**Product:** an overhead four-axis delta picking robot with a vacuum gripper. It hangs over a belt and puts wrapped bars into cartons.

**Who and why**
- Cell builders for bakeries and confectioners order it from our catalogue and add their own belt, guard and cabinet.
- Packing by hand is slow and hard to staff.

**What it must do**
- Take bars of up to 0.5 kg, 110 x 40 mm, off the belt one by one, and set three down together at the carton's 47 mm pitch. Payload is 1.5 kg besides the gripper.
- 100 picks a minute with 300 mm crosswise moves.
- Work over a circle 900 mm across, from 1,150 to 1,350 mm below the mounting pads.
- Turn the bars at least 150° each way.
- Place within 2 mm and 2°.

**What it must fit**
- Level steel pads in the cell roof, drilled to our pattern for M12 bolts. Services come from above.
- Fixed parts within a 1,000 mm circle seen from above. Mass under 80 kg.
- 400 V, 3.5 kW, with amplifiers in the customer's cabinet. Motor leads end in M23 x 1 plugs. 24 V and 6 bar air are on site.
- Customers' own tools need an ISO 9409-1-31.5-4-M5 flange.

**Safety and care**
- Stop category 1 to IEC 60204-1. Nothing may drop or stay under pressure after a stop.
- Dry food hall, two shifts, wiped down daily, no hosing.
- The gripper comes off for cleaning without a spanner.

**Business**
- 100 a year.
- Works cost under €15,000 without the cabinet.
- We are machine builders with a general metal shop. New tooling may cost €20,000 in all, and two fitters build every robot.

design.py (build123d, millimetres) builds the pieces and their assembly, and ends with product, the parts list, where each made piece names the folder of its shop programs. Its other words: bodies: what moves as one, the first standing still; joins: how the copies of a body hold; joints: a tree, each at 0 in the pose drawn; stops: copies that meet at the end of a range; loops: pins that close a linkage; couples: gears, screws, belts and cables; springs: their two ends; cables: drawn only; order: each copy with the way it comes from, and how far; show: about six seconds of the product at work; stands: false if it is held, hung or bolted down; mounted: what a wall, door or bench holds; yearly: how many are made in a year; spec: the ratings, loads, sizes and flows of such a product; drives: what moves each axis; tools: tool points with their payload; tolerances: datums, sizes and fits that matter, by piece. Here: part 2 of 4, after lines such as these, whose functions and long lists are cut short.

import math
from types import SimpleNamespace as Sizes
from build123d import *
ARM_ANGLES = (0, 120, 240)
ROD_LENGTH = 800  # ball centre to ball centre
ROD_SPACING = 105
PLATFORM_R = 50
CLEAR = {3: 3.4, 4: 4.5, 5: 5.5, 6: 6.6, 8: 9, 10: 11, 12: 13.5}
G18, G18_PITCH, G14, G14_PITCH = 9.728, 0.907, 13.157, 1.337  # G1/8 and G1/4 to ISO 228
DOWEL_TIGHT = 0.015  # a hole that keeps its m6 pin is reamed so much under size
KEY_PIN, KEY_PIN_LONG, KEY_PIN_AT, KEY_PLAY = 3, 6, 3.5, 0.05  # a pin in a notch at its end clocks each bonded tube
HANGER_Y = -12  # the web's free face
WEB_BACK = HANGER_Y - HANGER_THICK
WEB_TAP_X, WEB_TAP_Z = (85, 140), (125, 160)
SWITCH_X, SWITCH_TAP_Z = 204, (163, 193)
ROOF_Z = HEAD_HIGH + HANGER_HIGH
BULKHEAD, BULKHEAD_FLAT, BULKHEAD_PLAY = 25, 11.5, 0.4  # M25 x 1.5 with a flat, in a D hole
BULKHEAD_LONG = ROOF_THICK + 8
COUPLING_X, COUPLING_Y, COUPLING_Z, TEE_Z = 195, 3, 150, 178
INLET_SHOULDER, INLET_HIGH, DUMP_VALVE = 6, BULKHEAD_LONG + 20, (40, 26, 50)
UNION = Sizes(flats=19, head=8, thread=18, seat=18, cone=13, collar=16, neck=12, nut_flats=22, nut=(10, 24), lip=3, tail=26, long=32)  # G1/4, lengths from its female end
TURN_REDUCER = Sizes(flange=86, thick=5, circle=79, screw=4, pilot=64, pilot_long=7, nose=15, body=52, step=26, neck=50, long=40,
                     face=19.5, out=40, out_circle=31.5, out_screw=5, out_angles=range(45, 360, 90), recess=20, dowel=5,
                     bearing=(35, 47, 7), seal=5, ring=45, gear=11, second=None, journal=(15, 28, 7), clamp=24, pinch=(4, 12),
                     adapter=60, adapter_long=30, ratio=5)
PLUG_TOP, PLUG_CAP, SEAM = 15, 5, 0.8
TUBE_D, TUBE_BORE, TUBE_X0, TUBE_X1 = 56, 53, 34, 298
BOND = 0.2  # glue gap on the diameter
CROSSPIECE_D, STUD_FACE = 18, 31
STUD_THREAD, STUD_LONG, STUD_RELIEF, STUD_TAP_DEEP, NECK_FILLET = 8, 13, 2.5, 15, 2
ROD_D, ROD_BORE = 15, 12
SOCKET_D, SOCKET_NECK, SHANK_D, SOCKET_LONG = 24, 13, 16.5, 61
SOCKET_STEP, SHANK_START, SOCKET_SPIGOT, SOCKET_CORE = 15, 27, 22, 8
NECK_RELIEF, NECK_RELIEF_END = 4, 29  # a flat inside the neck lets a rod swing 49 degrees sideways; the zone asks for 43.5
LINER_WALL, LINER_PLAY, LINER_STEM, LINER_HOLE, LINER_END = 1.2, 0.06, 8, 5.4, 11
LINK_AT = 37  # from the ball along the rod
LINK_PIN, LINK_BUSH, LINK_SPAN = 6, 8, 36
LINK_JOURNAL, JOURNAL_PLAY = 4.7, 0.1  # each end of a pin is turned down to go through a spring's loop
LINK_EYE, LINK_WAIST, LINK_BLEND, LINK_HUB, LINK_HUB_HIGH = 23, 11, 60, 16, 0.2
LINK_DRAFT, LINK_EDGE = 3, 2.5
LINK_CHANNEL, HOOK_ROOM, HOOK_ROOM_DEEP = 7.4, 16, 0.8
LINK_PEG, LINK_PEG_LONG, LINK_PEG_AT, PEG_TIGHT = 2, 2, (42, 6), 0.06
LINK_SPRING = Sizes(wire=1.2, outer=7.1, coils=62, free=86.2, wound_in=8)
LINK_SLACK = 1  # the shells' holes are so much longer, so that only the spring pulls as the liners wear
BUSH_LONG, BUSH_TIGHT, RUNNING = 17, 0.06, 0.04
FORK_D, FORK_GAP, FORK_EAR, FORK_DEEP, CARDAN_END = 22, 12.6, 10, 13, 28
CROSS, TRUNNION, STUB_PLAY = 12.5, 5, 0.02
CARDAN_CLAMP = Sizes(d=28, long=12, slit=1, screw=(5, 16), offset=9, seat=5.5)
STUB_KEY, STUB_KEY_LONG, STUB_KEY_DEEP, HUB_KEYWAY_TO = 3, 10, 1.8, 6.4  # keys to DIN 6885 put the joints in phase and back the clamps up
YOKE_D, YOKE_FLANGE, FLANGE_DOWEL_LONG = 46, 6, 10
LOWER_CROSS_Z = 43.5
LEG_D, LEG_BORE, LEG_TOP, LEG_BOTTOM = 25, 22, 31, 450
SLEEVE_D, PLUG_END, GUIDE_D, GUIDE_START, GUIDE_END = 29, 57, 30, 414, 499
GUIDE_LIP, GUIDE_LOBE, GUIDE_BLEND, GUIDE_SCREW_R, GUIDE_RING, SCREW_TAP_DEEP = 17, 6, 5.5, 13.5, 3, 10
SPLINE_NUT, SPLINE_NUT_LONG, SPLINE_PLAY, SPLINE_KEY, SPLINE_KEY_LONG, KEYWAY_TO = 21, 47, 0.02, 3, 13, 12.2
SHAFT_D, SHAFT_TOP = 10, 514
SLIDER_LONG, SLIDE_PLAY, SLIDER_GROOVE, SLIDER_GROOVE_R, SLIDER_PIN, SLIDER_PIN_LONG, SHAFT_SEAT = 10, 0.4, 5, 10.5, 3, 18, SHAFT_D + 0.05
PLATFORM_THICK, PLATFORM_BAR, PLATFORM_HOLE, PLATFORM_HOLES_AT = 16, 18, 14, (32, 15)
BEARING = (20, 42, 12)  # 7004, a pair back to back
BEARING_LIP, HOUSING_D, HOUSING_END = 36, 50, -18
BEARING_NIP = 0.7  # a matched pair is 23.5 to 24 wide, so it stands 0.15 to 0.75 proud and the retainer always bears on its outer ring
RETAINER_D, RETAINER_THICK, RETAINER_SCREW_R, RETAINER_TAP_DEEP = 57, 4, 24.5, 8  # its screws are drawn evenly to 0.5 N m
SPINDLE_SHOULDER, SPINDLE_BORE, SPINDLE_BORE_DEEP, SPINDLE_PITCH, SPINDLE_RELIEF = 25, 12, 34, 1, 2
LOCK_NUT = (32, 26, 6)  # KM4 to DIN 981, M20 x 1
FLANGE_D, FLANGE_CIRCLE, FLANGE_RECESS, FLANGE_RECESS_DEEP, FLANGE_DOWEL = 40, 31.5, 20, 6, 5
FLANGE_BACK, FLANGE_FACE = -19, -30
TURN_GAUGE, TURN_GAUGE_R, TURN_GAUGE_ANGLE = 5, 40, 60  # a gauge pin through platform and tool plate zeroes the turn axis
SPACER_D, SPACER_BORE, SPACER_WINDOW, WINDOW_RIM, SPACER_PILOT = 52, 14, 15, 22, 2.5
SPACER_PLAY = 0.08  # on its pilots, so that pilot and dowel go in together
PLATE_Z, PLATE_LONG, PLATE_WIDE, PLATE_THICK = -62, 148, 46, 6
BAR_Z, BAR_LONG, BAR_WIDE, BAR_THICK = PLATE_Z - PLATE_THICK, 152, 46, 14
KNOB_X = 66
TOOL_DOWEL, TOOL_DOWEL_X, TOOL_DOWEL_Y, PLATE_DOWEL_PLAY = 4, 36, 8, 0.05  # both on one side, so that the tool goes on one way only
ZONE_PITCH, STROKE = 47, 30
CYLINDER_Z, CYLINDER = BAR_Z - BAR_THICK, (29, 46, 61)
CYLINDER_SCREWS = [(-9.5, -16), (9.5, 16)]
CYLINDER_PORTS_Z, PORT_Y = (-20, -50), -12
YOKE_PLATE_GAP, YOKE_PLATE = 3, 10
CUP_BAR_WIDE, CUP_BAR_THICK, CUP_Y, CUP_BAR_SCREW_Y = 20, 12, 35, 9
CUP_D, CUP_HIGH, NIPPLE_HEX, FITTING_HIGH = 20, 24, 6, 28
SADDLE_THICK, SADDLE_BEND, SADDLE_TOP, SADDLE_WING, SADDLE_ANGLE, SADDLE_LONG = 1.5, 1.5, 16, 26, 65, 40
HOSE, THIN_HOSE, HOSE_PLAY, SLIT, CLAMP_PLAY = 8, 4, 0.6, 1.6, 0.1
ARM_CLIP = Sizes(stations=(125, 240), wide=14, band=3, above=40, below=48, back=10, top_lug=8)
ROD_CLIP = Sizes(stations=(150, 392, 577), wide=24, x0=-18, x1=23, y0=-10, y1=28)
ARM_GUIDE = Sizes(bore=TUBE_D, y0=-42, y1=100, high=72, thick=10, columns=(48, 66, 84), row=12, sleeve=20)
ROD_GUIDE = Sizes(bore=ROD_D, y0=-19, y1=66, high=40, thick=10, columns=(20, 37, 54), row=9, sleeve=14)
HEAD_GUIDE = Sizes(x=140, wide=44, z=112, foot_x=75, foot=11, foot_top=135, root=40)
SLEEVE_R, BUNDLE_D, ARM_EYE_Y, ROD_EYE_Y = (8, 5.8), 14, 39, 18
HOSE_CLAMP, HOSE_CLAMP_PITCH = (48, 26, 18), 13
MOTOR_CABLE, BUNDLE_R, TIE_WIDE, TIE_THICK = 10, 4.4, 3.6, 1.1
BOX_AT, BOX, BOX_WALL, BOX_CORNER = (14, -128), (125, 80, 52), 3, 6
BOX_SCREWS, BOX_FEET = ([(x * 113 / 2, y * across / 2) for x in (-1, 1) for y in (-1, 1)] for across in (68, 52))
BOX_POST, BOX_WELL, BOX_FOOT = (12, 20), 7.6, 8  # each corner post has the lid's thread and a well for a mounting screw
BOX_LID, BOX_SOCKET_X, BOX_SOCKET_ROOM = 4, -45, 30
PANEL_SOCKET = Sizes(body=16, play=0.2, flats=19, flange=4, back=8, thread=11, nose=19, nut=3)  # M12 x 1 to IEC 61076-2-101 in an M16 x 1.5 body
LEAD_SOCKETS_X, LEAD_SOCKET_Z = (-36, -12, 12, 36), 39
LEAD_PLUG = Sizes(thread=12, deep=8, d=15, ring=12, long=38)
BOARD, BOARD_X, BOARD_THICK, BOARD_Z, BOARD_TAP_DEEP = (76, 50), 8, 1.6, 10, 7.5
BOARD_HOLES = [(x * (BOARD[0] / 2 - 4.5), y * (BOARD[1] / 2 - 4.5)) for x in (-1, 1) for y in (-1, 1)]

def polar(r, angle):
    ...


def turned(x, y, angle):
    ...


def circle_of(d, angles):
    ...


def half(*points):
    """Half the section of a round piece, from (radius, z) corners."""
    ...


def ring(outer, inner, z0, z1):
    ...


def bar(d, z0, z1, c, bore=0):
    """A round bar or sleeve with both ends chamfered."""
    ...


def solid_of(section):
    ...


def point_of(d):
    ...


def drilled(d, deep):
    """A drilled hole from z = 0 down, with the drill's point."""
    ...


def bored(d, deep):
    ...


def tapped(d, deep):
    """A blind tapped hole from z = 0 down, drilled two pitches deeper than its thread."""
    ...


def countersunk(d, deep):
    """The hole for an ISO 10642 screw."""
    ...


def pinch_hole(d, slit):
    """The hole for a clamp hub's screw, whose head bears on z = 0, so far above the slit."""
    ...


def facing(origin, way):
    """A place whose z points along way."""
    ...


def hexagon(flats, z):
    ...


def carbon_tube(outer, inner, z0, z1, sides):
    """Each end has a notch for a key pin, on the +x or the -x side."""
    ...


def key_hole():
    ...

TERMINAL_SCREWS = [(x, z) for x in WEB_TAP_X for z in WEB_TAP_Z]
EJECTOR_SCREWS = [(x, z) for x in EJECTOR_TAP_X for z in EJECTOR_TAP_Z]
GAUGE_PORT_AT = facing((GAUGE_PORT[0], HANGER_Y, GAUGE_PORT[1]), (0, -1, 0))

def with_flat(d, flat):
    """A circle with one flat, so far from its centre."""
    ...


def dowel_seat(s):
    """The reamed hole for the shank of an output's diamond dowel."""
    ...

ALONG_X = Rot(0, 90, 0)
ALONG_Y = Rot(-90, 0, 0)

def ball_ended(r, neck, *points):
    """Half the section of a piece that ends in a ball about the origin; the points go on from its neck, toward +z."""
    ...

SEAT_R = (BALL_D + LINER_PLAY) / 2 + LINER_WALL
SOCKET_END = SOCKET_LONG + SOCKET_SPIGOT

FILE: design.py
SOCKET_CORE_DEEP = SOCKET_END - LINK_AT - 10
SOCKET_KEY = Pos(ROD_D / 2, 0, SOCKET_LONG + KEY_PIN_AT) * ALONG_X


def socket_section():
    neck, shank, spigot = SOCKET_NECK / 2, SHANK_D / 2, (ROD_BORE - BOND) / 2
    return ball_ended(SOCKET_D / 2, neck, (neck, SOCKET_STEP + 1), (shank, SHANK_START), (shank, SOCKET_LONG - 0.5), (shank - 0.5, SOCKET_LONG), (spigot, SOCKET_LONG),
                      (spigot, SOCKET_END - 0.6), (spigot - 0.6, SOCKET_END), (0, SOCKET_END))


def make_socket():
    """The ball's centre is the origin, the rod runs along z, and the cup opens toward -y."""
    with BuildPart() as socket:
        revolve(Rot(0, 0, -90) * socket_section(), Axis.Z)
        with BuildSketch(Plane.XZ):
            with Locations((0, SOCKET_STEP)):
                Rectangle(2 * SOCKET_D, 2 * SOCKET_D, align=(Align.CENTER, Align.MAX))
        extrude(amount=SOCKET_D, mode=Mode.SUBTRACT)
        with BuildSketch(Plane.XZ.offset(NECK_RELIEF)):  # room for the stud and the platform's corner
            Rectangle(SOCKET_D, NECK_RELIEF_END, align=(Align.CENTER, Align.MIN))
        extrude(amount=SOCKET_D, mode=Mode.SUBTRACT)
        Sphere(SEAT_R, rotation=(0, 0, -90), mode=Mode.SUBTRACT)
        with Locations(ALONG_Y):
            Hole(LINER_STEM / 2)
        with Locations(Pos(0, 0, LINK_AT) * ALONG_X):
            Hole(LINK_BUSH / 2)
        with Locations((0, 0, SOCKET_END)):
            add(drilled(SOCKET_CORE, SOCKET_CORE_DEEP), mode=Mode.SUBTRACT)
        with Locations(SOCKET_KEY):
            add(key_hole(), mode=Mode.SUBTRACT)
    return socket.part


def make_socket_liner():
    """A half shell that opens toward -z, with a hollow stem that is pressed into the socket; in use the ball shuts it in."""
    with BuildPart() as liner:
        Sphere(SEAT_R, arc_size1=0, align=(Align.CENTER, Align.CENTER, Align.MIN))
        revolve(half((0, 1), (LINER_STEM / 2 + 0.04, 1), (LINER_STEM / 2 + 0.04, LINER_END - 0.5), (LINER_STEM / 2 - 0.3, LINER_END), (0, LINER_END)), Axis.Z)
        Sphere(SEAT_R - LINER_WALL, mode=Mode.SUBTRACT)
        Hole(LINER_HOLE / 2)
    return liner.part


def make_rod_tube():
    return carbon_tube(ROD_D, ROD_BORE, SOCKET_LONG, ROD_LENGTH - SOCKET_LONG, (1, -1))


def make_link_bush():
    with BuildPart() as bush:
        revolve(bar(LINK_BUSH + BUSH_TIGHT, -BUSH_LONG / 2, BUSH_LONG / 2, 0.3, LINK_PIN + BUSH_TIGHT), Axis.Z)
    return bush.part


def make_link_pin():
    with BuildPart() as pin:
        revolve(bar(LINK_PIN - RUNNING, -BUSH_LONG / 2, BUSH_LONG / 2, 0.2), Axis.Z)
        revolve(bar(LINK_JOURNAL - JOURNAL_PLAY, -LINK_SPAN / 2, LINK_SPAN / 2, 0.3), Axis.Z)
        with Locations(*[facing((0, 0, s * LINK_SPAN / 2), (0, 0, s)) for s in (-1, 1)]):
            add(tapped(3, SCREW_TAP_DEEP), mode=Mode.SUBTRACT)
    return pin.part


LINK_EYES = [(s * ROD_SPACING / 2, 0) for s in (-1, 1)]
LINK_PEGS, LINK_PEG_HOLES = ([(s * LINK_PEG_AT[0], side * LINK_PEG_AT[1]) for s in (-1, 1)] for side in (1, -1))
SHELL_HIGH = (LINK_SPAN - BUSH_LONG) / 4 - 0.05
LINK_Z = LINK_SPAN / 2 - SHELL_HIGH  # from the rods' plane to a link's seam
LINK_SPRING_LONG = ROD_SPACING + LINK_JOURNAL - JOURNAL_PLAY + LINK_SPRING.wire  # to the middle of the wire behind each pin


def link_outside():
    """A dog bone with a low hub on each eye."""
    with BuildPart() as outside:
        with BuildSketch() as outline:
            Rectangle(ROD_SPACING, LINK_WAIST)
            with Locations(*LINK_EYES):
                Circle(LINK_EYE / 2)
            fillet([v for v in outline.vertices() if abs(abs(v.Y) - LINK_WAIST / 2) < 0.01], LINK_BLEND)
        extrude(amount=SHELL_HIGH - LINK_HUB_HIGH, taper=LINK_DRAFT)
        fillet(outside.edges().group_by(Axis.Z)[-1], LINK_EDGE)
        with Locations(*LINK_EYES):
            Cone(LINK_HUB / 2 + 0.4, LINK_HUB / 2, SHELL_HIGH, align=(Align.CENTER, Align.CENTER, Align.MIN))
    return outside.part


def make_link_shell():
    """Half of a link's elastic cover, with its seam at z = 0. Two of them, pegged together, shut the spring in and keep its hooks on the pins."""
    with BuildPart() as shell:
        add(link_outside())
        Cylinder(LINK_CHANNEL / 2, ROD_SPACING, rotation=(0, 90, 0), mode=Mode.SUBTRACT)
        with Locations(*LINK_EYES):
            Cylinder(HOOK_ROOM / 2, 2 * HOOK_ROOM_DEEP, mode=Mode.SUBTRACT)
        with BuildSketch():
            with GridLocations(ROD_SPACING - LINK_SLACK, 0, 2, 1):
                SlotCenterToCenter(LINK_SLACK, LINK_JOURNAL)
        extrude(amount=SHELL_HIGH, mode=Mode.SUBTRACT)
        with Locations(*LINK_PEG_HOLES):
            Cylinder(LINK_PEG / 2, 2 * (LINK_PEG_LONG + 0.2), mode=Mode.SUBTRACT)
        with Locations(*LINK_PEGS):
            add(solid_of(bar(LINK_PEG + PEG_TIGHT, -LINK_PEG_LONG, 0.3, 0.3)))
    return shell.part


def make_link_spring():
    """A loop at each end goes round a pin of its link."""
    wire, mean = LINK_SPRING.wire, LINK_SPRING.outer - LINK_SPRING.wire
    with BuildPart() as spring:
        revolve(ring(mean + wire, mean - wire, mean - wire / 2, LINK_SPRING_LONG - mean + wire / 2), Axis.Z)
        with BuildSketch(Plane.XZ):
            with Locations((0, LINK_SPRING_LONG / 2)):
                SlotOverall(LINK_SPRING_LONG, mean + wire, 90)
                SlotOverall(LINK_SPRING_LONG - wire, mean - wire, 90, mode=Mode.SUBTRACT)
        extrude(amount=wire / 2, both=True)
    return spring.part


# ================================================================ fourth leg (a piece's origin is the centre of its cardan's cross, and z leads away from it)
STUB_KEY_AT = Pos(SHAFT_D / 2 - STUB_KEY_DEEP, 0, (FORK_DEEP + CARDAN_END) / 2) * ALONG_X
CARDAN_SCREW_AT = Pos(CARDAN_CLAMP.seat, CARDAN_CLAMP.offset, CARDAN_END - CARDAN_CLAMP.long / 2) * ALONG_X
YOKE_SCREWS = circle_of(TURN_REDUCER.out_circle, TURN_REDUCER.out_angles)
GUIDE_SCREWS = circle_of(2 * GUIDE_SCREW_R, [a + 60 for a in ARM_ANGLES])
LEG_KEYS = [Pos(SLEEVE_D / 2, 0, z) * ALONG_X for z in (LEG_TOP + KEY_PIN_AT, LEG_BOTTOM - KEY_PIN_AT)]
NUT_TOP = GUIDE_END - SPLINE_NUT_LONG
SPLINE_KEY_AT = Pos((SPLINE_NUT - SPLINE_KEY) / 2, 0, NUT_TOP + SPLINE_NUT_LONG / 2) * ALONG_X
SLIDER_PIN_AT = Pos(0, 0, SHAFT_TOP - SLIDER_LONG / 2) * ALONG_Y


def parallel_key(wide, long):
    """DIN 6885, form A; it also gives the shape of its seat."""
    with BuildPart() as key:
        with BuildSketch():
            SlotOverall(long, wide)
        extrude(amount=wide)
    return key.part


def make_stub_key():
    return parallel_key(STUB_KEY, STUB_KEY_LONG)


def make_cardan_hub():
    """Half of a cardan joint: two round-ended ears along x, each with a needle cup, on a keyed hub that a screw draws shut."""
    c, d = CARDAN_CLAMP, CARDAN_CLAMP.screw[0]
    with BuildPart() as hub:
        revolve(bar(FORK_D, -FORK_EAR / 2 - 1, CARDAN_END, 0.5, SHAFT_D), Axis.Z)
        revolve(bar(c.d, CARDAN_END - c.long, CARDAN_END, 1, SHAFT_D), Axis.Z)
        chamfer(hub.edges().group_by(Axis.Z)[-1].sort_by(SortBy.LENGTH)[0], 0.5)
        with BuildSketch(Plane.YZ):
            with Locations((0, FORK_DEEP)):
                Rectangle(2 * FORK_D, 2 * FORK_D, align=(Align.CENTER, Align.MAX))
            SlotCenterPoint((0, FORK_DEEP), (0, 0), FORK_EAR, mode=Mode.SUBTRACT)
        extrude(amount=FORK_D, both=True, mode=Mode.SUBTRACT)
        with Locations((0, 0, FORK_DEEP)):
            Box(FORK_GAP, 2 * FORK_D, 2 * FORK_D, align=(Align.CENTER, Align.CENTER, Align.MAX), mode=Mode.SUBTRACT)
        with Locations(ALONG_X):
            Cylinder((TRUNNION + RUNNING) / 2, FORK_D - 2.5, mode=Mode.SUBTRACT)
        with Locations(*[facing((s * FORK_D / 2, 0, 0), (s, 0, 0)) for s in (-1, 1)]):  # the cups' ends
            add(bored(TRUNNION + 2, 0.7), mode=Mode.SUBTRACT)
        with BuildSketch(Plane.XY.offset(FORK_DEEP)):  # keyway and slit
            Rectangle(HUB_KEYWAY_TO, STUB_KEY, align=(Align.MIN, Align.CENTER))
            Rectangle(c.slit, c.d, align=(Align.CENTER, Align.MIN))
        extrude(amount=CARDAN_END, mode=Mode.SUBTRACT)
        with Locations(CARDAN_SCREW_AT):
            add(pinch_hole(d, c.seat), mode=Mode.SUBTRACT)
    return hub.part


def make_cross():
    with BuildPart() as cross:
        Box(CROSS, CROSS, CROSS - 3)
        chamfer(cross.edges().filter_by(Axis.Z), 1)
        with Locations(ALONG_X, ALONG_Y):
            Cylinder(TRUNNION / 2, FORK_D - 3)
    return cross.part


def stub_section(*body):
    """The stub that is keyed and clamped in a cardan's hub; the body goes on from its shoulder."""
    r = (SHAFT_D - STUB_PLAY) / 2
    return half((0, FORK_DEEP), (r - 0.5, FORK_DEEP), (r, FORK_DEEP + 0.5), (r, CARDAN_END), *body)


def drive_flange_section():
    r, pilot, top = YOKE_D / 2, TURN_REDUCER.recess / 2 - 0.01, CARDAN_END + YOKE_FLANGE
    return stub_section((r, CARDAN_END), (r, top), (pilot, top), (pilot, top + 3.4), (pilot - 0.6, top + 4), (0, top + 4))


def make_drive_flange():
    with BuildPart() as flange:
        revolve(drive_flange_section(), Axis.Z)
        with Locations(*[facing((x, y, CARDAN_END), (0, 0, -1)) for x, y in YOKE_SCREWS]):
            add(countersunk(5, YOKE_FLANGE), mode=Mode.SUBTRACT)
        with Locations((TURN_REDUCER.out_circle / 2, 0, CARDAN_END + YOKE_FLANGE)):
            add(bored(dowel_seat(TURN_REDUCER), YOKE_FLANGE), mode=Mode.SUBTRACT)
        with Locations(STUB_KEY_AT):
            add(make_stub_key(), mode=Mode.SUBTRACT)
    return flange.part


def leg_plug_section():
    r, seat = SLEEVE_D / 2, (LEG_D + BOND) / 2
    return stub_section((r - 2, CARDAN_END), (r, CARDAN_END + 2), (r, PLUG_END), (seat + 0.6, PLUG_END), (seat, PLUG_END - 0.6), (seat, LEG_TOP), (0, LEG_TOP))


def make_leg_plug():
    """Closes the top of the leg tube."""
    with BuildPart() as plug:
        revolve(leg_plug_section(), Axis.Z)
        with Locations(STUB_KEY_AT):
            add(make_stub_key(), mode=Mode.SUBTRACT)
        with Locations(LEG_KEYS[0]):
            add(key_hole(), mode=Mode.SUBTRACT)
    return plug.part


def make_leg_tube():
    return carbon_tube(LEG_D, LEG_BORE, LEG_TOP, LEG_BOTTOM, (1, 1))


def guide_outline():
    """Round, with a ridge for each screw."""
    with BuildSketch() as outline:
        Circle(GUIDE_D / 2)
        with Locations(*GUIDE_SCREWS):
            Circle(GUIDE_LOBE / 2)
        fillet([v for v in outline.vertices() if abs(v.Y) > 1 and math.hypot(v.X, v.Y) < GUIDE_D / 2 + 0.01], GUIDE_BLEND)
    return outline.sketch


def make_leg_guide():
    """The sleeve on the tube's lower end, which holds the spline's nut."""
    r, seat, nut, lip = SLEEVE_D / 2, (LEG_D + BOND) / 2, (SPLINE_NUT + SPLINE_PLAY) / 2, GUIDE_LIP / 2
    with BuildPart() as guide:
        extrude(Pos(0, 0, NUT_TOP) * guide_outline(), amount=SPLINE_NUT_LONG)
        revolve(half((0, GUIDE_START), (r - 0.8, GUIDE_START), (r, GUIDE_START + 3), (r, NUT_TOP), (0, NUT_TOP)), Axis.Z)
        revolve(half((0, GUIDE_START), (seat + 0.6, GUIDE_START), (seat, GUIDE_START + 0.6), (seat, LEG_BOTTOM), (lip, LEG_BOTTOM), (lip, NUT_TOP), (nut, NUT_TOP),
                     (nut, GUIDE_END - 0.4), (nut + 0.4, GUIDE_END), (0, GUIDE_END)), Axis.Z, mode=Mode.SUBTRACT)
        with BuildSketch(Plane.XY.offset(LEG_BOTTOM)):  # keyway
            Rectangle(KEYWAY_TO, SPLINE_KEY, align=(Align.MIN, Align.CENTER))
        extrude(amount=GUIDE_END - LEG_BOTTOM, mode=Mode.SUBTRACT)
        with Locations(*[(x, y, GUIDE_END) for x, y in GUIDE_SCREWS]):
            add(tapped(3, SCREW_TAP_DEEP), mode=Mode.SUBTRACT)
        with Locations(LEG_KEYS[1]):
            add(key_hole(), mode=Mode.SUBTRACT)
    return guide.part


def make_guide_ring():
    """Shuts the spline's nut and its key in."""
    with BuildPart() as cover:
        extrude(guide_outline(), amount=GUIDE_RING)
        Hole(GUIDE_LIP / 2)
        with Locations(*GUIDE_SCREWS):
            Hole(CLEAR[3] / 2)
    return cover.part


def spline_section(play=0):
    """A round shaft with two ball grooves."""
    with BuildSketch() as section:
        Circle(SHAFT_D / 2 + play)
        with Locations(*[(0, s * (SHAFT_D / 2 + 0.3)) for s in (-1, 1)]):
            Circle(1 - play, mode=Mode.SUBTRACT)
    return section.sketch


def make_spline_key():
    return parallel_key(SPLINE_KEY, SPLINE_KEY_LONG)


def make_spline_nut():
    with BuildPart() as nut:
        revolve(bar(SPLINE_NUT, NUT_TOP, GUIDE_END, 0.5), Axis.Z)
        extrude(Pos(0, 0, NUT_TOP) * spline_section(RUNNING / 2), amount=SPLINE_NUT_LONG, mode=Mode.SUBTRACT)
        with Locations(SPLINE_KEY_AT):
            add(make_spline_key(), mode=Mode.SUBTRACT)
    return nut.part


def make_shaft():
    with BuildPart() as shaft:
        extrude(Pos(0, 0, FORK_DEEP) * spline_section(), amount=SHAFT_TOP - FORK_DEEP)
        revolve(bar(SHAFT_D + 0.2, FORK_DEEP, SHAFT_TOP, 0.6), Axis.Z, mode=Mode.INTERSECT)
        with Locations(STUB_KEY_AT):
            add(make_stub_key(), mode=Mode.SUBTRACT)
        with Locations(SLIDER_PIN_AT):
            Hole((SLIDER_PIN - DOWEL_TIGHT) / 2)
    return shaft.part


SLIDER_GROOVES = circle_of(2 * SLIDER_GROOVE_R, (0, 180))


def make_slider():
    """Steadies the shaft's upper end in the tube and carries no torque; its grooves pass the air and the key pins."""
    with BuildPart() as slider:
        with BuildSketch(Plane.XY.offset(SHAFT_TOP)):
            Circle((LEG_BORE - SLIDE_PLAY) / 2)
            Circle(SHAFT_SEAT / 2, mode=Mode.SUBTRACT)
            with Locations(*SLIDER_GROOVES):
                Circle(SLIDER_GROOVE / 2, mode=Mode.SUBTRACT)
        extrude(amount=-SLIDER_LONG)
        with Locations(SLIDER_PIN_AT):
            Hole(SLIDER_PIN / 2)
    return slider.part


# ================================================================ platform (z = 0 in the plane of its balls)
RETAINER_SCREWS = circle_of(2 * RETAINER_SCREW_R, [a + 60 for a in ARM_ANGLES])
PLATFORM_HOLES = [turned(PLATFORM_HOLES_AT[0], s * PLATFORM_HOLES_AT[1], a) for a in ARM_ANGLES for s in (-1, 1)]
PLATFORM_STUDS = [Rot(0, 0, a) * facing((PLATFORM_R, s * STUD_FACE, 0), (0, s, 0)) for a in ARM_ANGLES for s in (-1, 1)]
PLATFORM_GAUGE = polar(TURN_GAUGE_R, TURN_GAUGE_ANGLE)
PLATFORM_TOP = PLATFORM_THICK / 2
BEARING_TOP = PLATFORM_TOP + BEARING_NIP
BEARING_SEAT_Z = BEARING_TOP - 2 * BEARING[2]


def make_platform():
    inner, outer, r = PLATFORM_R - PLATFORM_BAR / 2, PLATFORM_R + PLATFORM_BAR / 2, BEARING[1] / 2
    corners = [(inner, -STUD_FACE), (outer, -STUD_FACE), (outer, STUD_FACE), (inner, STUD_FACE)]
    with BuildPart() as platform:
        with BuildSketch() as outline:
            Polygon(*[turned(x, y, a) for a in ARM_ANGLES for x, y in corners], align=None)
            fillet([v for v in outline.vertices() if math.hypot(v.X, v.Y) < outer], 6)
            fillet([v for v in outline.vertices() if math.hypot(v.X, v.Y) > math.hypot(outer, STUD_FACE) - 0.1], 1.5)
            with Locations(*PLATFORM_HOLES):
                Circle(PLATFORM_HOLE / 2, mode=Mode.SUBTRACT)
            with Locations(PLATFORM_GAUGE):
                Circle(TURN_GAUGE / 2, mode=Mode.SUBTRACT)
        extrude(amount=PLATFORM_TOP, both=True)
        revolve(ring(HOUSING_D, 0, HOUSING_END, 0), Axis.Z)
        revolve(half((0, HOUSING_END), (BEARING_LIP / 2, HOUSING_END), (BEARING_LIP / 2, BEARING_SEAT_Z), (r, BEARING_SEAT_Z), (r, PLATFORM_TOP - 0.5),
                     (r + 0.5, PLATFORM_TOP), (0, PLATFORM_TOP)), Axis.Z, mode=Mode.SUBTRACT)
        with Locations(Pos(0, 0, PLATFORM_TOP)), Locations(*RETAINER_SCREWS):
            add(tapped(3, RETAINER_TAP_DEEP), mode=Mode.SUBTRACT)
        with Locations(*PLATFORM_STUDS):
            add(tapped(STUD_THREAD, STUD_TAP_DEEP), mode=Mode.SUBTRACT)
    return platform.part


def make_bearing_retainer():
    with BuildPart() as retainer:
        revolve(ring(RETAINER_D, BEARING_LIP, 0, RETAINER_THICK), Axis.Z)
        with Locations(*RETAINER_SCREWS):
            Hole(CLEAR[3] / 2)
    return retainer.part


TOOL_SCREW_ANGLES = range(0, 360, 90)
FLANGE_SCREWS = circle_of(FLANGE_CIRCLE, TOOL_SCREW_ANGLES)
FLANGE_DOWEL_AT = polar(FLANGE_CIRCLE / 2, 135)
SPINDLE_TOP, JOURNAL_TOP = LOWER_CROSS_Z - CARDAN_END, PLATFORM_TOP - SPINDLE_RELIEF
SPINDLE_KEY_AT = Pos(0, 0, LOWER_CROSS_Z) * Rot(180, 0, 0) * STUB_KEY_AT


def spindle_section(journal=BEARING[0]):
    r, thread, shoulder, stub, recess = FLANGE_D / 2, BEARING[0] / 2, SPINDLE_SHOULDER / 2, (SHAFT_D - STUB_PLAY) / 2, FLANGE_RECESS / 2
    root, end, floor, hollow = thread - 0.7 * SPINDLE_PITCH, LOWER_CROSS_Z - FORK_DEEP, FLANGE_FACE + FLANGE_RECESS_DEEP, FLANGE_FACE + SPINDLE_BORE_DEEP
    return half((0, hollow + point_of(SPINDLE_BORE)), (SPINDLE_BORE / 2, hollow), (SPINDLE_BORE / 2, floor), (recess, floor), (recess, FLANGE_FACE + 0.5), (recess + 0.5, FLANGE_FACE),
                (r - 0.5, FLANGE_FACE), (r, FLANGE_FACE + 0.5), (r, FLANGE_BACK - 0.5), (r - 0.5, FLANGE_BACK), (shoulder, FLANGE_BACK), (shoulder, BEARING_SEAT_Z),
                (journal / 2, BEARING_SEAT_Z), (journal / 2, JOURNAL_TOP), (root, JOURNAL_TOP), (root, PLATFORM_TOP), (thread, PLATFORM_TOP), (thread, SPINDLE_TOP - 0.7),
                (root, SPINDLE_TOP), (stub, SPINDLE_TOP), (stub, end - 0.5), (stub - 0.5, end), (0, end))


def make_spindle():
    """Tool flange, bearing journal, the lock nut's thread and the cardan's stub in one piece."""
    with BuildPart() as spindle:
        revolve(spindle_section(), Axis.Z)
        with Locations(*FLANGE_SCREWS):
            Hole(2.5)
        with Locations(FLANGE_DOWEL_AT):
            Hole(FLANGE_DOWEL / 2)
        with Locations(SPINDLE_KEY_AT):
            add(make_stub_key(), mode=Mode.SUBTRACT)
    return spindle.part


def make_lock_nut():
    outer, face, thick = LOCK_NUT
    with BuildPart() as nut:
        revolve(half((BEARING[0] / 2, 0), (face / 2, 0), (outer / 2, 1.7), (outer / 2, thick), (BEARING[0] / 2, thick)), Axis.Z)
        with PolarLocations(outer / 2, 4, 45):
            Box(4, 4, 2 * thick, mode=Mode.SUBTRACT)
    return nut.part


# ================================================================ vacuum tool (x along the tool bar)
ZONES_X = (-ZONE_PITCH, 0, ZONE_PITCH)
KNOBS = [(s * KNOB_X, 0) for s in (-1, 1)]
TOOL_DOWELS = [(s * TOOL_DOWEL_X, TOOL_DOWEL_Y) for s in (-1, 1)]
BAR_SCREWS = [(x + dx, dy) for x in ZONES_X for dx, dy in CYLINDER_SCREWS]
CUPS = [(0, s * CUP_Y) for s in (-1, 1)]
CUP_BAR_SCREWS = [(0, s * CUP_BAR_SCREW_Y) for s in (-1, 1)]
WINDOW_ANGLE, WINDOW_Z = 45, (FLANGE_FACE + PLATE_Z) / 2
WINDOWS = [facing((*polar(s * SPACER_D / 2, WINDOW_ANGLE), WINDOW_Z), polar(s, WINDOW_ANGLE)) for s in (-1, 1)]
SPACER_DOWELS = [Pos(*FLANGE_DOWEL_AT, FLANGE_FACE), facing((*FLANGE_DOWEL_AT, PLATE_Z), (0, 0, -1))]


def make_tool_spacer():
    r, pilot = SPACER_D / 2, (FLANGE_RECESS - SPACER_PLAY) / 2
    with BuildPart() as spacer:
        revolve(half((SPACER_BORE / 2, FLANGE_FACE + SPACER_PILOT), (pilot - 0.5, FLANGE_FACE + SPACER_PILOT), (pilot, FLANGE_FACE + SPACER_PILOT - 0.5), (pilot, FLANGE_FACE),
                     (r - 1, FLANGE_FACE), (r, FLANGE_FACE - 1), (r, PLATE_Z + 1), (r - 1, PLATE_Z), (pilot, PLATE_Z), (pilot, PLATE_Z - SPACER_PILOT + 0.5),
                     (pilot - 0.5, PLATE_Z - SPACER_PILOT), (SPACER_BORE / 2, PLATE_Z - SPACER_PILOT)), Axis.Z)
        with Locations(*FLANGE_SCREWS):
            Hole(CLEAR[5] / 2)
        with Locations(*SPACER_DOWELS):
            add(drilled(FLANGE_DOWEL - DOWEL_TIGHT, 8), mode=Mode.SUBTRACT)
        with Locations(*WINDOWS):
            CounterSinkHole(SPACER_WINDOW / 2, WINDOW_RIM / 2, r, 90)
    return spacer.part


def make_tool_plate():
    """z = 0 is its underside."""
    with BuildPart() as plate:
        with BuildSketch():
            SlotOverall(PLATE_LONG, PLATE_WIDE)
        extrude(amount=PLATE_THICK)
        Hole(FLANGE_RECESS / 2)
        with Locations(*KNOBS):
            Hole(CLEAR[6] / 2)
        with Locations(*TOOL_DOWELS):
            Hole((TOOL_DOWEL + PLATE_DOWEL_PLAY) / 2)
        with Locations(FLANGE_DOWEL_AT):
            Hole((FLANGE_DOWEL + PLATE_DOWEL_PLAY) / 2)
        with Locations((TURN_GAUGE_R, 0)):
            Hole(TURN_GAUGE / 2)
        with Locations(*[facing((x, y, 0), (0, 0, -1)) for x, y in FLANGE_SCREWS]):
            add(countersunk(5, PLATE_THICK), mode=Mode.SUBTRACT)
    return plate.part


def make_tool_bar():
    """z = 0 is its top."""
    with BuildPart() as tool_bar:
        with BuildSketch():
            RectangleRounded(BAR_LONG, BAR_WIDE, 5)
        extrude(amount=-BAR_THICK)
        with Locations(*KNOBS):
            Hole(3)
        with Locations(*TOOL_DOWELS):
            Hole((TOOL_DOWEL - DOWEL_TIGHT) / 2)
        with Locations(*BAR_SCREWS):
            Hole(CLEAR[4] / 2)
            add(bored(8, 5), mode=Mode.SUBTRACT)
    return tool_bar.part


def make_wing_knob():
    with BuildPart() as knob:
        revolve(half((0, -14), (2.4, -14), (3, -13.4), (3, 0), (6.5, 0), (5, 9), (0, 9)), Axis.Z)
        with BuildSketch(Plane.XY.offset(8)):
            RectangleRounded(24, 10, 4)
        extrude(amount=12, taper=3)
        fillet(knob.edges().group_by(Axis.Z)[-1], 2.5)
    return knob.part


def make_cylinder_body():
    """Guided air cylinder, 16 mm bore; z = 0 is its back face."""
    wide, deep, high = CYLINDER
    with BuildPart() as body:
        with BuildSketch():
            RectangleRounded(wide, deep, 2.5)
            with Locations(*[(x, s * deep / 2) for x in (-5, 5) for s in (-1, 1)], *[(-wide / 2, y) for y in (-8, 8)]):  # sensor slots
                Rectangle(4, 4, mode=Mode.SUBTRACT)
        extrude(amount=-high)
        revolve(half((0, -12), (8, -12), (8, -20 - STROKE), (4.02, -20 - STROKE), (4.02, -high), (0, -high)), Axis.Z, mode=Mode.SUBTRACT)
        with Locations(*[facing((0, s * 15, -high), (0, 0, -1)) for s in (-1, 1)]):
            add(bored(6.04, high - 8), mode=Mode.SUBTRACT)
        with Locations(*CYLINDER_SCREWS):
            add(bored(4, 10), mode=Mode.SUBTRACT)
        with Locations(*[facing((wide / 2, PORT_Y, z), (1, 0, 0)) for z in CYLINDER_PORTS_Z]):
            add(bored(5, 5), mode=Mode.SUBTRACT)
    return body.part


def make_cylinder_slide():
    """Piston, rod, guide rods and end plate, drawn in."""
    wide, deep, high = CYLINDER
    top = -high - YOKE_PLATE_GAP
    with BuildPart() as slide:
        with BuildSketch(Plane.XY.offset(top)):
            RectangleRounded(wide - 2, deep - 2, 2.5)
        extrude(amount=-YOKE_PLATE)
        revolve(half((0, -12), (7.97, -12), (7.97, -20), (4, -20), (4, top), (0, top)), Axis.Z)
        with Locations(*[(0, s * 15) for s in (-1, 1)]):
            add(solid_of(ring(6, 0, top, -10)))
        with Locations(*[facing((x, y, top - YOKE_PLATE), (0, 0, -1)) for x, y in CUP_BAR_SCREWS]):
            add(bored(4, 9), mode=Mode.SUBTRACT)
    return slide.part

def make_cup_bar():
    """z = 0 is its top; a G1/8 thread runs through each end."""
    with BuildPart() as cup_bar:
        with BuildSketch():
            SlotCenterToCenter(2 * CUP_Y, CUP_BAR_WIDE, rotation=90)
        extrude(amount=-CUP_BAR_THICK)
        with Locations(*CUPS):
            Hole(G18 / 2)
        with Locations(*CUP_BAR_SCREWS):
            Hole(CLEAR[4] / 2)
    return cup_bar.part


def make_saddle():
    """Two sheet wings that steady a bar between its cups; z = 0 is the top face."""
    outer, slope = SADDLE_BEND + SADDLE_THICK, math.radians(SADDLE_ANGLE)
    with BuildPart() as saddle:
        with BuildSketch(Plane.XZ):
            with BuildLine() as middle:
                flat = Line((0, -SADDLE_THICK / 2), (SADDLE_TOP / 2 - outer * math.tan(slope / 2), -SADDLE_THICK / 2))
                bend = JernArc(flat @ 1, flat % 1, outer - SADDLE_THICK / 2, -SADDLE_ANGLE)
                PolarLine(bend @ 1, SADDLE_WING, direction=bend % 1)
            trace(line_width=SADDLE_THICK)
            mirror(about=Plane.YZ)
        extrude(amount=SADDLE_LONG / 2, both=True)
        with Locations(*CUP_BAR_SCREWS):
            Hole(CLEAR[4] / 2)
    return saddle.part


def make_cup():
    """Bellows cup; z = 0 at its neck's top."""
    r, folds = CUP_D / 2, 4
    pitch = (CUP_HIGH - 6) / folds
    outside = [p for k in range(folds) for p in ((r, -3 - k * pitch), (r, -4.5 - k * pitch), (r - 2.5, -3.75 - (k + 0.5) * pitch))]
    inside = [p for k in range(folds) for p in ((r - 2, -3.75 - k * pitch), (r - 4.5, -3.75 - (k + 0.5) * pitch))]
    with BuildPart() as cup:
        revolve(half((3.5, 0), (r - 1, 0), *outside, (r, -CUP_HIGH), (r - 1.2, -CUP_HIGH), *inside[:0:-1], (3.5, -5)), Axis.Z)
    return cup.part


def make_cup_nipple():
    with BuildPart() as nipple:
        extrude(hexagon(14, 0), amount=-NIPPLE_HEX)
        revolve(half((0, 5.5), (G18 / 2, 5.5), (G18 / 2, -1), (3.6, -1), (3.6, -NIPPLE_HEX - 5.2), (4.2, -NIPPLE_HEX - 5.5), (3.3, -NIPPLE_HEX - 7), (0, -NIPPLE_HEX - 7)), Axis.Z)
        Hole(2.25)
    return nipple.part


def make_hose_fitting():
    """Straight push-in fitting, G1/8 to 8 mm."""
    with BuildPart() as fitting:
        extrude(hexagon(14, 0), amount=12)
        revolve(half((0, -5.5), (G18 / 2, -5.5), (G18 / 2, 1), (6.5, 1), (6.5, FITTING_HIGH - 4), (5, FITTING_HIGH - 4), (5, FITTING_HIGH - 2), (6.5, FITTING_HIGH - 2),
                     (6.5, FITTING_HIGH), (0, FITTING_HIGH)), Axis.Z)
        Hole(2.5)
        with Locations((0, 0, FITTING_HIGH)):
            add(bored(HOSE, 16), mode=Mode.SUBTRACT)
    return fitting.part


ELBOW_FITTING = Sizes(high=8, reach=15)
VALVE_FITTING_HIGH = 20


def make_valve_fitting():
    """Straight push-in fitting, M5 to 4 mm."""
    with BuildPart() as fitting:
        extrude(hexagon(9, 0), amount=8)
        revolve(half((0, -4), (2.5, -4), (2.5, 1), (4.3, 1), (4.3, VALVE_FITTING_HIGH), (0, VALVE_FITTING_HIGH)), Axis.Z)
        Hole(1)
        with Locations((0, 0, VALVE_FITTING_HIGH)):
            add(bored(THIN_HOSE, 13), mode=Mode.SUBTRACT)
    return fitting.part


def make_elbow_fitting():
    """Swivel push-in elbow, M5 to 4 mm; its mouth faces +x."""
    s = ELBOW_FITTING
    with BuildPart() as fitting:
        extrude(hexagon(8, 0), amount=3)
        revolve(half((0, -4), (2.5, -4), (2.5, 1), (3.5, 1), (3.5, s.high + 3), (0, s.high + 3)), Axis.Z)
        with Locations(Pos(0, 0, s.high) * ALONG_X):
            add(solid_of(bar(8, -4, s.reach, 1)))
            with Locations((0, 0, s.reach)):
                add(bored(THIN_HOSE, s.reach + 1), mode=Mode.SUBTRACT)
        with Locations((0, 0, s.high)):
            add(bored(2, s.high + 4), mode=Mode.SUBTRACT)
    return fitting.part


# ================================================================ hose guides (z along the tube that they grip)
def guide_holes(g):
    return [(s * g.row, y) for s in (-1, 1) for y in g.columns]


# Each guide and clip has a cap, so that it goes on and off a finished arm or rod. The screws come in along the parting's z.
ARM_GUIDE_SPLIT = Sizes(parting=Location(Plane.YZ), screws=(-33.5, 33.5), cap_end=39)
ARM_CLIP_SPLIT = Sizes(parting=Location(Plane.XZ), screws=(-35, 35, 43), cap_end=60)
ROD_SPLIT = Sizes(parting=Location(Plane.XZ), screws=(-13, 13), cap_end=25)
CLAMP_SEAT, CAP_ROOM = 5, 200  # the screws' heads above the parting; a size beyond every guide


def clamp_half(blank, s, cap):
    """The cap or the rest of a guide, with holes for its 2.9 mm thread-forming screws."""
    corner = (s.cap_end, 0, SLIT / 2) if cap else (s.cap_end + 0.4, 0, -SLIT / 2)
    with BuildPart() as part:
        add(blank)
        with Locations(s.parting):
            with Locations(corner):
                Box(CAP_ROOM, CAP_ROOM, CAP_ROOM, align=(Align.MAX, Align.CENTER, Align.MIN), mode=Mode.INTERSECT if cap else Mode.SUBTRACT)
            with Locations(*[(x, 0) for x in s.screws]):
                add(solid_of(half((0, CAP_ROOM), (3.2, CAP_ROOM), (3.2, CLAMP_SEAT), (1.6, CLAMP_SEAT), (1.6, 0), (1.15, 0), (1.15, -9), (0, -9))), mode=Mode.SUBTRACT)
    return part.part


def hose_guide(g):
    with BuildPart() as guide:
        with BuildSketch():
            with Locations((0, (g.y0 + g.y1) / 2)):
                RectangleRounded(g.high, g.y1 - g.y0, 3)
            Circle((g.bore + CLAMP_PLAY) / 2, mode=Mode.SUBTRACT)
        extrude(amount=g.thick / 2, both=True)
        with Locations(*guide_holes(g)):
            with Locations((0, 0, g.thick / 2)):
                Cone(*SLEEVE_R, g.sleeve, align=(Align.CENTER, Align.CENTER, Align.MIN))
            Hole((HOSE + HOSE_PLAY) / 2)
    return guide.part


def arm_clip():
    """A thin band with a flat lug below (+x), a short one above, and an eye for the thin hoses."""
    c = ARM_CLIP
    with BuildPart() as clip:
        with BuildSketch():
            Circle(TUBE_D / 2 + c.band)
            with Locations((0, c.back)):
                RectangleRounded(c.below, c.back + CLAMP_SEAT, 1.5, align=(Align.MIN, Align.MAX))
                RectangleRounded(c.above, c.back + c.top_lug, 1.5, align=(Align.MAX, Align.MAX))
            with Locations((0, ARM_EYE_Y)):
                Circle(BUNDLE_D / 2 + c.band)
                Circle(BUNDLE_D / 2, mode=Mode.SUBTRACT)
            Circle((TUBE_D + CLAMP_PLAY) / 2, mode=Mode.SUBTRACT)
        extrude(amount=c.wide / 2, both=True)
    return clip.part


def rod_clip():
    """A block with one bore for the rod and one for the thin hoses."""
    c = ROD_CLIP
    with BuildPart() as clip:
        with BuildSketch():
            with Locations((c.x0, c.y0)):
                RectangleRounded(c.x1 - c.x0, c.y1 - c.y0, 2, align=Align.MIN)
            with Locations((0, ROD_EYE_Y)):
                Circle(BUNDLE_D / 2, mode=Mode.SUBTRACT)
            Circle((ROD_D + CLAMP_PLAY) / 2, mode=Mode.SUBTRACT)
        extrude(amount=c.wide / 2, both=True)
    return clip.part


HEAD_GUIDE_HOLES = [(HEAD_GUIDE.x + x, y) for x, y in guide_holes(ARM_GUIDE)]
HEAD_GUIDE_SCREWS = [(x, WEB_TAP_Z[0]) for x in WEB_TAP_X]


def make_head_guide():
    """Holds the vacuum hoses under their fittings, so that only the loop below it bends; drawn in its hanger's frame."""
    g, a = HEAD_GUIDE, ARM_GUIDE
    near, far, root, under = g.x - g.wide / 2, g.x + g.wide / 2, HANGER_Y + g.foot, g.z - a.thick / 2
    with BuildPart() as guide:
        with BuildSketch(Plane.XY.offset(under)) as shelf:
            Polygon((g.foot_x, HANGER_Y), (far, HANGER_Y), (far, a.y1), (near, a.y1), (near, g.root), (g.foot_x, root), align=None)
            fillet([v for v in shelf.vertices() if v.Y > root + 1], 6)
        extrude(amount=a.thick)
        with Locations((g.foot_x, HANGER_Y, under)):
            Box(far - g.foot_x, g.foot, g.foot_top - under, align=Align.MIN)
        with Locations(*[(x, y, under) for x, y in HEAD_GUIDE_HOLES]):
            Cone(*SLEEVE_R[::-1], a.sleeve, align=(Align.CENTER, Align.CENTER, Align.MAX))
            Hole((HOSE + CLAMP_PLAY) / 2)
        with Locations(*[facing((x, root, z), (0, 1, 0)) for x, z in HEAD_GUIDE_SCREWS]):
            add(bored(CLEAR[5], g.foot), mode=Mode.SUBTRACT)
    return guide.part


def make_arm_guide(cap=False):
    return clamp_half(hose_guide(ARM_GUIDE), ARM_GUIDE_SPLIT, cap)


def make_rod_guide(cap=False):
    return clamp_half(hose_guide(ROD_GUIDE), ROD_SPLIT, cap)


def make_arm_clip(cap=False):
    return clamp_half(arm_clip(), ARM_CLIP_SPLIT, cap)


def make_rod_clip(cap=False):
    return clamp_half(rod_clip(), ROD_SPLIT, cap)


HOSE_CLAMP_HOLES = [(s * HOSE_CLAMP_PITCH / 2, k * HOSE_CLAMP_PITCH) for s in (-1, 1) for k in (-1, 0, 1)]


def make_hose_clamp():
    """Rides on the six vacuum hoses and keeps their loops apart."""
    long, wide, thick = HOSE_CLAMP
    with BuildPart() as clamp:
        with BuildSketch():
            RectangleRounded(wide, long, 8)
        extrude(amount=thick / 2, both=True)
        fillet(clamp.edges().filter_by(Plane.XY), 2)
        with Locations(*HOSE_CLAMP_HOLES):
            Hole(HOSE / 2 + 0.05)
    return clamp.part


def cable_tie(long, wide):
    """Drawn shut round a bundle that runs along z, with its tail cut off."""
    with BuildPart() as tie:
        with BuildSketch():
            RectangleRounded(long + 2 * TIE_THICK, wide + 2 * TIE_THICK, wide / 2 + TIE_THICK - 0.05)
            RectangleRounded(long, wide, wide / 2 - 0.05, mode=Mode.SUBTRACT)
        extrude(amount=TIE_WIDE / 2, both=True)
        with Locations((long / 2 + 2.6, 0)):
            Box(4.4, 5, TIE_WIDE + 2)
    return tie.part


# ================================================================ valves (bought; drawn in their hanger's frame)
TERMINAL = Sizes(x0=62, x1=158, deep=42, z0=110, z1=172)
VALVES_X = (97, 112.5, 128)
VALVE_PORTS = [(x, HANGER_Y + y) for x in VALVES_X for y in (9, 33)]
SUPPLY_AT = (TERMINAL.x0 + 11, HANGER_Y + TERMINAL.deep, 122)
BRANCH_AT = (TERMINAL.x0 + 11, HANGER_Y + 21, TERMINAL.z1)
LEAD_AT = (TERMINAL.x0 + 11, HANGER_Y + TERMINAL.deep + 16, 148)
TERMINAL_FLANGE, THROTTLES_Z = 12, (150, 161)
EJECTOR = Sizes(flange_x=76, z0=170, z1=232, supply_y=16, silencer=(11, 28))  # as wide and as deep as the guide under it
EJECTOR_Z = (EJECTOR.z0 + EJECTOR.z1) / 2
EJECTOR_PORTS = [facing((x, y, EJECTOR.z0), (0, 0, -1)) for x, y in HEAD_GUIDE_HOLES]
EJECTOR_SUPPLY = Pos(HEAD_GUIDE.x, EJECTOR.supply_y, EJECTOR.z1)
EJECTOR_PLUG = facing((HEAD_GUIDE.x - HEAD_GUIDE.wide / 2 - 12, ARM_GUIDE.columns[1], EJECTOR_Z), (-1, 0, 0))
VALVE_PLUG = facing(LEAD_AT, (0, 1, 0))


def make_valve_terminal():
    """A manifold with three valves between its end plates, a supply port and an M12 plug."""
    s, front = TERMINAL, HANGER_Y + TERMINAL.deep
    with BuildPart() as valves:
        with Locations(((s.x0 + s.x1) / 2, HANGER_Y + s.deep / 2, (s.z0 + s.z1) / 2)):
            Box(s.x1 - s.x0, s.deep, s.z1 - s.z0)
        chamfer(valves.edges(), 1.5)
        with Locations(*[(x, front + 3, (s.z0 + s.z1) / 2) for x in VALVES_X]):
            Box(11, 8, s.z1 - s.z0 - 8)
        with Locations(*[facing((x, front, z), (0, 1, 0)) for x, z in TERMINAL_SCREWS]):
            add(bored(9.5, s.deep - TERMINAL_FLANGE), mode=Mode.SUBTRACT)
            Hole(CLEAR[5] / 2)
        with Locations(VALVE_PLUG):
            add(solid_of(bar(LEAD_PLUG.thread, -17, 0, 1)))
        with Locations(Pos(BRANCH_AT), facing(SUPPLY_AT, (0, 1, 0))):
            add(bored(G18, 8), mode=Mode.SUBTRACT)
        with Locations(*[(x, y, s.z1) for x, y in VALVE_PORTS], GAUGE_PORT_AT):
            add(bored(5, 6), mode=Mode.SUBTRACT)
        with Locations(*[facing((x, front + 7, z), (0, 1, 0)) for x in VALVES_X for z in THROTTLES_Z]):  # exhaust throttles set the slides' speed
            add(solid_of(bar(6, -1, 4, 0.6)))
    return valves.part


def make_ejector_terminal():
    """A supply block with a flange, and three ejector modules stacked on it; their outlets point down, beside the arm."""
    s, g, columns = EJECTOR, HEAD_GUIDE, ARM_GUIDE.columns
    high, pitch = s.z1 - s.z0, columns[1] - columns[0]
    with BuildPart() as ejectors:
        with Locations((g.x, HANGER_Y, EJECTOR_Z)):
            Box(g.wide, ARM_GUIDE.y1 - HANGER_Y, high, align=(Align.CENTER, Align.MIN, Align.CENTER))
        with Locations((s.flange_x, HANGER_Y, s.z0)):
            Box(g.x - s.flange_x, TERMINAL_FLANGE, high, align=Align.MIN)
        for y in [columns[0] + (k - 0.5) * pitch for k in range(4)]:  # the seams between the modules
            with BuildSketch(Plane.XZ.offset(-y)):
                with Locations((g.x, EJECTOR_Z)):
                    Rectangle(g.wide, high)
                    Rectangle(g.wide - 2 * SEAM, high - 2 * SEAM, mode=Mode.SUBTRACT)
            extrude(amount=SEAM / 2, both=True, mode=Mode.SUBTRACT)
        with Locations(*[facing((x, HANGER_Y + TERMINAL_FLANGE, z), (0, 1, 0)) for x, z in EJECTOR_SCREWS]):
            add(bored(CLEAR[5], TERMINAL_FLANGE), mode=Mode.SUBTRACT)
        with Locations(*EJECTOR_PORTS, EJECTOR_SUPPLY):
            add(bored(G18, 8), mode=Mode.SUBTRACT)
        with Locations(EJECTOR_PLUG):
            add(solid_of(bar(LEAD_PLUG.thread, -14, 0, 1)))
        with Locations(*[facing((g.x + g.wide / 2, y, EJECTOR_Z), (1, 0, 0)) for y in columns]):
            add(solid_of(bar(s.silencer[0], -1, s.silencer[1], 1)))
        with Locations(*[(x, y, s.z1) for x, y in HEAD_GUIDE_HOLES]):  # each module has a suction valve and a blow-off valve
            Box(16, 12, 20)
    return ejectors.part


SWITCH = Sizes(wide=24, deep=18, high=50)
SWITCH_PORT = facing((SWITCH_X, WEB_BACK - SWITCH.deep / 2, (sum(SWITCH_TAP_Z) - SWITCH.high) / 2), (0, 0, -1))
HOOD = Sizes(z0=133, z1=209, wide=32, ends=28, middle=31, corner=5, edge=1.5, wall=3, arch=54, arch_deep=13)
HOOD_SLOT, HOOD_BOSS, HOOD_WELL = 12, 15, 11
HOOD_SEATS = [facing((SWITCH_X, WEB_BACK - SWITCH.deep - HOOD.wall, z), (0, -1, 0)) for z in SWITCH_TAP_Z]


def make_pressure_switch():
    with BuildPart() as switch:
        with Locations((SWITCH_X, WEB_BACK - SWITCH.deep / 2, sum(SWITCH_TAP_Z) / 2)):
            Box(SWITCH.wide, SWITCH.deep, SWITCH.high)
        chamfer(switch.edges().filter_by(Axis.Z), 1.5)
        with Locations(*HOOD_SEATS):
            Hole(CLEAR[5] / 2)
        with Locations(SWITCH_PORT):
            add(bored(5, 5), mode=Mode.SUBTRACT)
    return switch.part


def hood_profile(inset=0):
    """The hood's D, seen along the web."""
    h, middle = HOOD, (HOOD.z0 + HOOD.z1) / 2
    low, high, ends = h.z0 + inset, h.z1 - inset, WEB_BACK - h.ends + inset
    with BuildSketch(Plane.YZ.offset(SWITCH_X)) as profile:
        with BuildLine():
            Polyline((ends, high), (WEB_BACK, high), (WEB_BACK, low), (ends, low))
            ThreePointArc((ends, low), (WEB_BACK - h.middle + inset, middle), (ends, high))
        make_face()
        fillet(profile.vertices().group_by(Axis.X)[0], h.corner - inset)
    return profile.sketch


def make_switch_hood():
    """Guards the pressure switch and its fitting; the switch is set and seen through the arch. Drawn in its hanger's frame."""
    h, middle = HOOD, (HOOD.z0 + HOOD.z1) / 2
    arch_r = (h.arch ** 2 / 4 + h.arch_deep ** 2) / (2 * h.arch_deep)
    with BuildPart() as hood:
        extrude(hood_profile(), amount=h.wide / 2, both=True)
        fillet([e for e in hood.edges().filter_by(Plane.YZ) if e.center().Y < WEB_BACK - 1], h.edge)
        extrude(hood_profile(h.wall), amount=h.wide / 2 - h.wall, both=True, mode=Mode.SUBTRACT)
        with BuildSketch(Plane.YZ.offset(SWITCH_X)):
            with Locations((WEB_BACK + arch_r - h.arch_deep, middle)):
                Circle(arch_r)
        extrude(amount=h.wide, mode=Mode.SUBTRACT)
        with BuildSketch(Plane.XY.offset(h.z0)):  # slots for the hose and the lead
            with Locations((SWITCH_X, WEB_BACK)):
                SlotCenterToCenter(SWITCH.deep, HOOD_SLOT, rotation=90)
        extrude(amount=h.z1 - h.z0, mode=Mode.SUBTRACT)
        with Locations(*HOOD_SEATS):  # two bosses bear on the switch
            add(solid_of(ring(HOOD_BOSS, 0, -h.wall, h.ends - SWITCH.deep - h.wall)))
            Cylinder(HOOD_WELL / 2, h.middle, align=(Align.CENTER, Align.CENTER, Align.MIN), mode=Mode.SUBTRACT)
            Hole(CLEAR[5] / 2)
    return hood.part


AIR_BORE, PORT_DEEP, PIPE_LONG = 7, 10, ROOF_Z - INLET_SHOULDER - 2 * UNION.long - DUMP_VALVE[2] - COUPLING_Z
DUMP_PORTS = [Pos(), facing((0, 0, -DUMP_VALVE[2]), (0, 0, -1))]
DUMP_PLUG = facing((0, DUMP_VALVE[1] / 2 + 34, -DUMP_VALVE[2] / 2), (0, 1, 0))
TEE_PORT = facing((0, 16, TEE_Z - COUPLING_Z - PIPE_LONG), (0, 1, 0))


def make_air_inlet():
    """Bulkhead nipple for the cell's quick coupling; its shoulder bears on z = 0 from below."""
    low, neck = 1 - INLET_SHOULDER - PORT_DEEP, BULKHEAD_LONG + 2
    with BuildPart() as inlet:
        revolve(half((0, low), (G14 / 2, low), (G14 / 2, -1), (10, -1), (10, neck), (6, neck + 2), (6, INLET_HIGH), (0, INLET_HIGH)), Axis.Z)
        extrude(hexagon(27, 0), amount=-INLET_SHOULDER)
        extrude(with_flat(BULKHEAD, BULKHEAD_FLAT), amount=BULKHEAD_LONG)
        Hole(AIR_BORE / 2)
    return inlet.part


def make_dump_valve():
    """Drawn with its coil live and the way open; without current it shuts the inlet and vents the robot through its silencer. z = 0 is its top."""
    long, wide, high = DUMP_VALVE
    with BuildPart() as valve:
        with BuildSketch():
            RectangleRounded(long, wide, 3)
        extrude(amount=-high)
        with Locations((0, wide / 2 + 10, -high / 2)):  # coil
            Box(22, 22, 30)
        with Locations(DUMP_PLUG):
            add(solid_of(bar(LEAD_PLUG.thread, -14, 0, 1)))
        with Locations(facing((long / 2, 0, -high / 2), (1, 0, 0))):  # silencer
            add(solid_of(bar(16, -1, 24, 1.5)))
        Hole(AIR_BORE / 2)
        with Locations(*DUMP_PORTS):
            add(bored(G14, PORT_DEEP), mode=Mode.SUBTRACT)
    return valve.part


UNION_SEAT = [(AIR_BORE / 2, (UNION.cone - AIR_BORE) / 2 - UNION.seat), (UNION.cone / 2, -UNION.seat)]


def make_union_body():
    """The female half of a union. One union above the dump valve and one below let valve and tee be set to any angle, or taken out, with all threads tight."""
    u = UNION
    with BuildPart() as body:
        extrude(hexagon(u.flats, 0), amount=-u.head)
        revolve(half((AIR_BORE / 2, -1), *UNION_SEAT, (u.thread / 2, -u.seat), (u.thread / 2, -1)), Axis.Z)
        add(bored(G14, PORT_DEEP), mode=Mode.SUBTRACT)
    return body.part


def make_union_tail():
    u, collar, end = UNION, UNION.lip - UNION.nut[1], 1 - UNION.long - PORT_DEEP
    with BuildPart() as tail:
        extrude(hexagon(u.flats, -u.tail), amount=u.tail - u.long)
        revolve(half(*UNION_SEAT, (u.collar / 2, -u.seat - (u.collar - u.cone) / 2), (u.collar / 2, collar), (u.neck / 2, collar), (u.neck / 2, -u.long), (G14 / 2, -u.long),
                     (G14 / 2, end), (AIR_BORE / 2, end)), Axis.Z)
        Hole(AIR_BORE / 2, 2 * u.long)
    return tail.part


def make_union_nut():
    u, (top, bottom) = UNION, UNION.nut
    with BuildPart() as nut:
        extrude(hexagon(u.nut_flats, -top), amount=top - bottom)
        with Locations((0, 0, -top)):
            CounterBoreHole(u.neck / 2 + 0.2, u.thread / 2, bottom - top - u.lip)
    return nut.part


def make_air_pipe():
    """A pipe with a tee and a union; its shoulder bears on z = 0 from below."""
    low = -PIPE_LONG
    with BuildPart() as pipe:
        revolve(half((0, low), (9, low), (10, low + 1), (10, low + 16), (8, low + 17), (8, low + 20), (9.5, low + 21), (9.5, low + 52), (7, low + 54), (7, -5), (G14 / 2, -5),
                     (G14 / 2, PORT_DEEP - 1), (0, PORT_DEEP - 1)), Axis.Z)
        extrude(hexagon(17, 0), amount=-6)
        extrude(hexagon(21, low + 3), amount=11)  # the union's nut
        with Locations(TEE_PORT):
            add(solid_of(bar(17, -16, 0, 1)))
            add(bored(G18, 7), mode=Mode.SUBTRACT)
            add(bored(4, 16), mode=Mode.SUBTRACT)
        Hole(AIR_BORE / 2)
        with Locations(facing((0, 0, low), (0, 0, -1))):
            add(bored(G18, 8), mode=Mode.SUBTRACT)
    return pipe.part


def make_test_nipple():
    """Self-sealing point for a pressure gauge."""
    with BuildPart() as nipple:
        extrude(hexagon(14, 0), amount=6)
        revolve(half((0, -5.5), (G18 / 2, -5.5), (G18 / 2, 1), (5, 1), (5, 9), (6, 9), (6, 18), (5, 19), (0, 19)), Axis.Z)
    return nipple.part


# ================================================================ junction box (bought; z = 0 at its back, open toward +z)
BOARD_PADS = [(BOARD_X + x, y) for x, y in BOARD_HOLES]
SIGNAL_SOCKET_AT = facing((BOX_SOCKET_X, 0, BOX_WALL), (0, 0, -1))  # each socket's flange bears on z = 0, and z points out of the box
LEAD_SOCKETS_AT = [Location(Plane((x, BOX_WALL - BOX[1] / 2, LEAD_SOCKET_Z), x_dir=(0, 0, 1), z_dir=(0, -1, 0))) for x in LEAD_SOCKETS_X]


def box_outline():
    with BuildSketch() as outline:
        RectangleRounded(BOX[0], BOX[1], BOX_CORNER)
    return outline.sketch


def box_room():
    with BuildSketch() as room:
        Rectangle(BOX[0] - 2 * BOX_WALL, BOX[1] - 2 * BOX_WALL)
        with GridLocations(BOX[0], BOX[1], 2, 2):
            RectangleRounded(2 * BOX_POST[0], 2 * BOX_POST[1], 4, mode=Mode.SUBTRACT)
    return room.sketch


def make_junction_box():
    with BuildPart() as box:
        extrude(box_outline(), amount=BOX[2])
        extrude(Pos(0, 0, BOX_WALL) * box_room(), amount=BOX[2], mode=Mode.SUBTRACT)
        with Locations(*[(x, y, BOX[2]) for x, y in BOX_SCREWS]):
            add(bored(4, SCREW_TAP_DEEP), mode=Mode.SUBTRACT)
        with Locations(*[(x, y, BOX[2]) for x, y in BOX_FEET]):
            CounterBoreHole(CLEAR[4] / 2, BOX_WELL / 2, BOX[2] - BOX_FOOT)
        with Locations(*[(x, y, BOARD_Z) for x, y in BOARD_PADS]):
            add(bored(7, BOARD_Z - BOX_WALL))
            add(bored(3, BOARD_TAP_DEEP), mode=Mode.SUBTRACT)
        with Locations(SIGNAL_SOCKET_AT, *LEAD_SOCKETS_AT), Locations((0, 0, BOX_WALL)):
            add(bored(PANEL_SOCKET.body + PANEL_SOCKET.play, BOX_WALL), mode=Mode.SUBTRACT)
    return box.part


def make_box_lid():
    with BuildPart() as lid:
        extrude(box_outline(), amount=BOX_LID)
        with Locations(*BOX_SCREWS):
            Hole(CLEAR[4] / 2)
    return lid.part
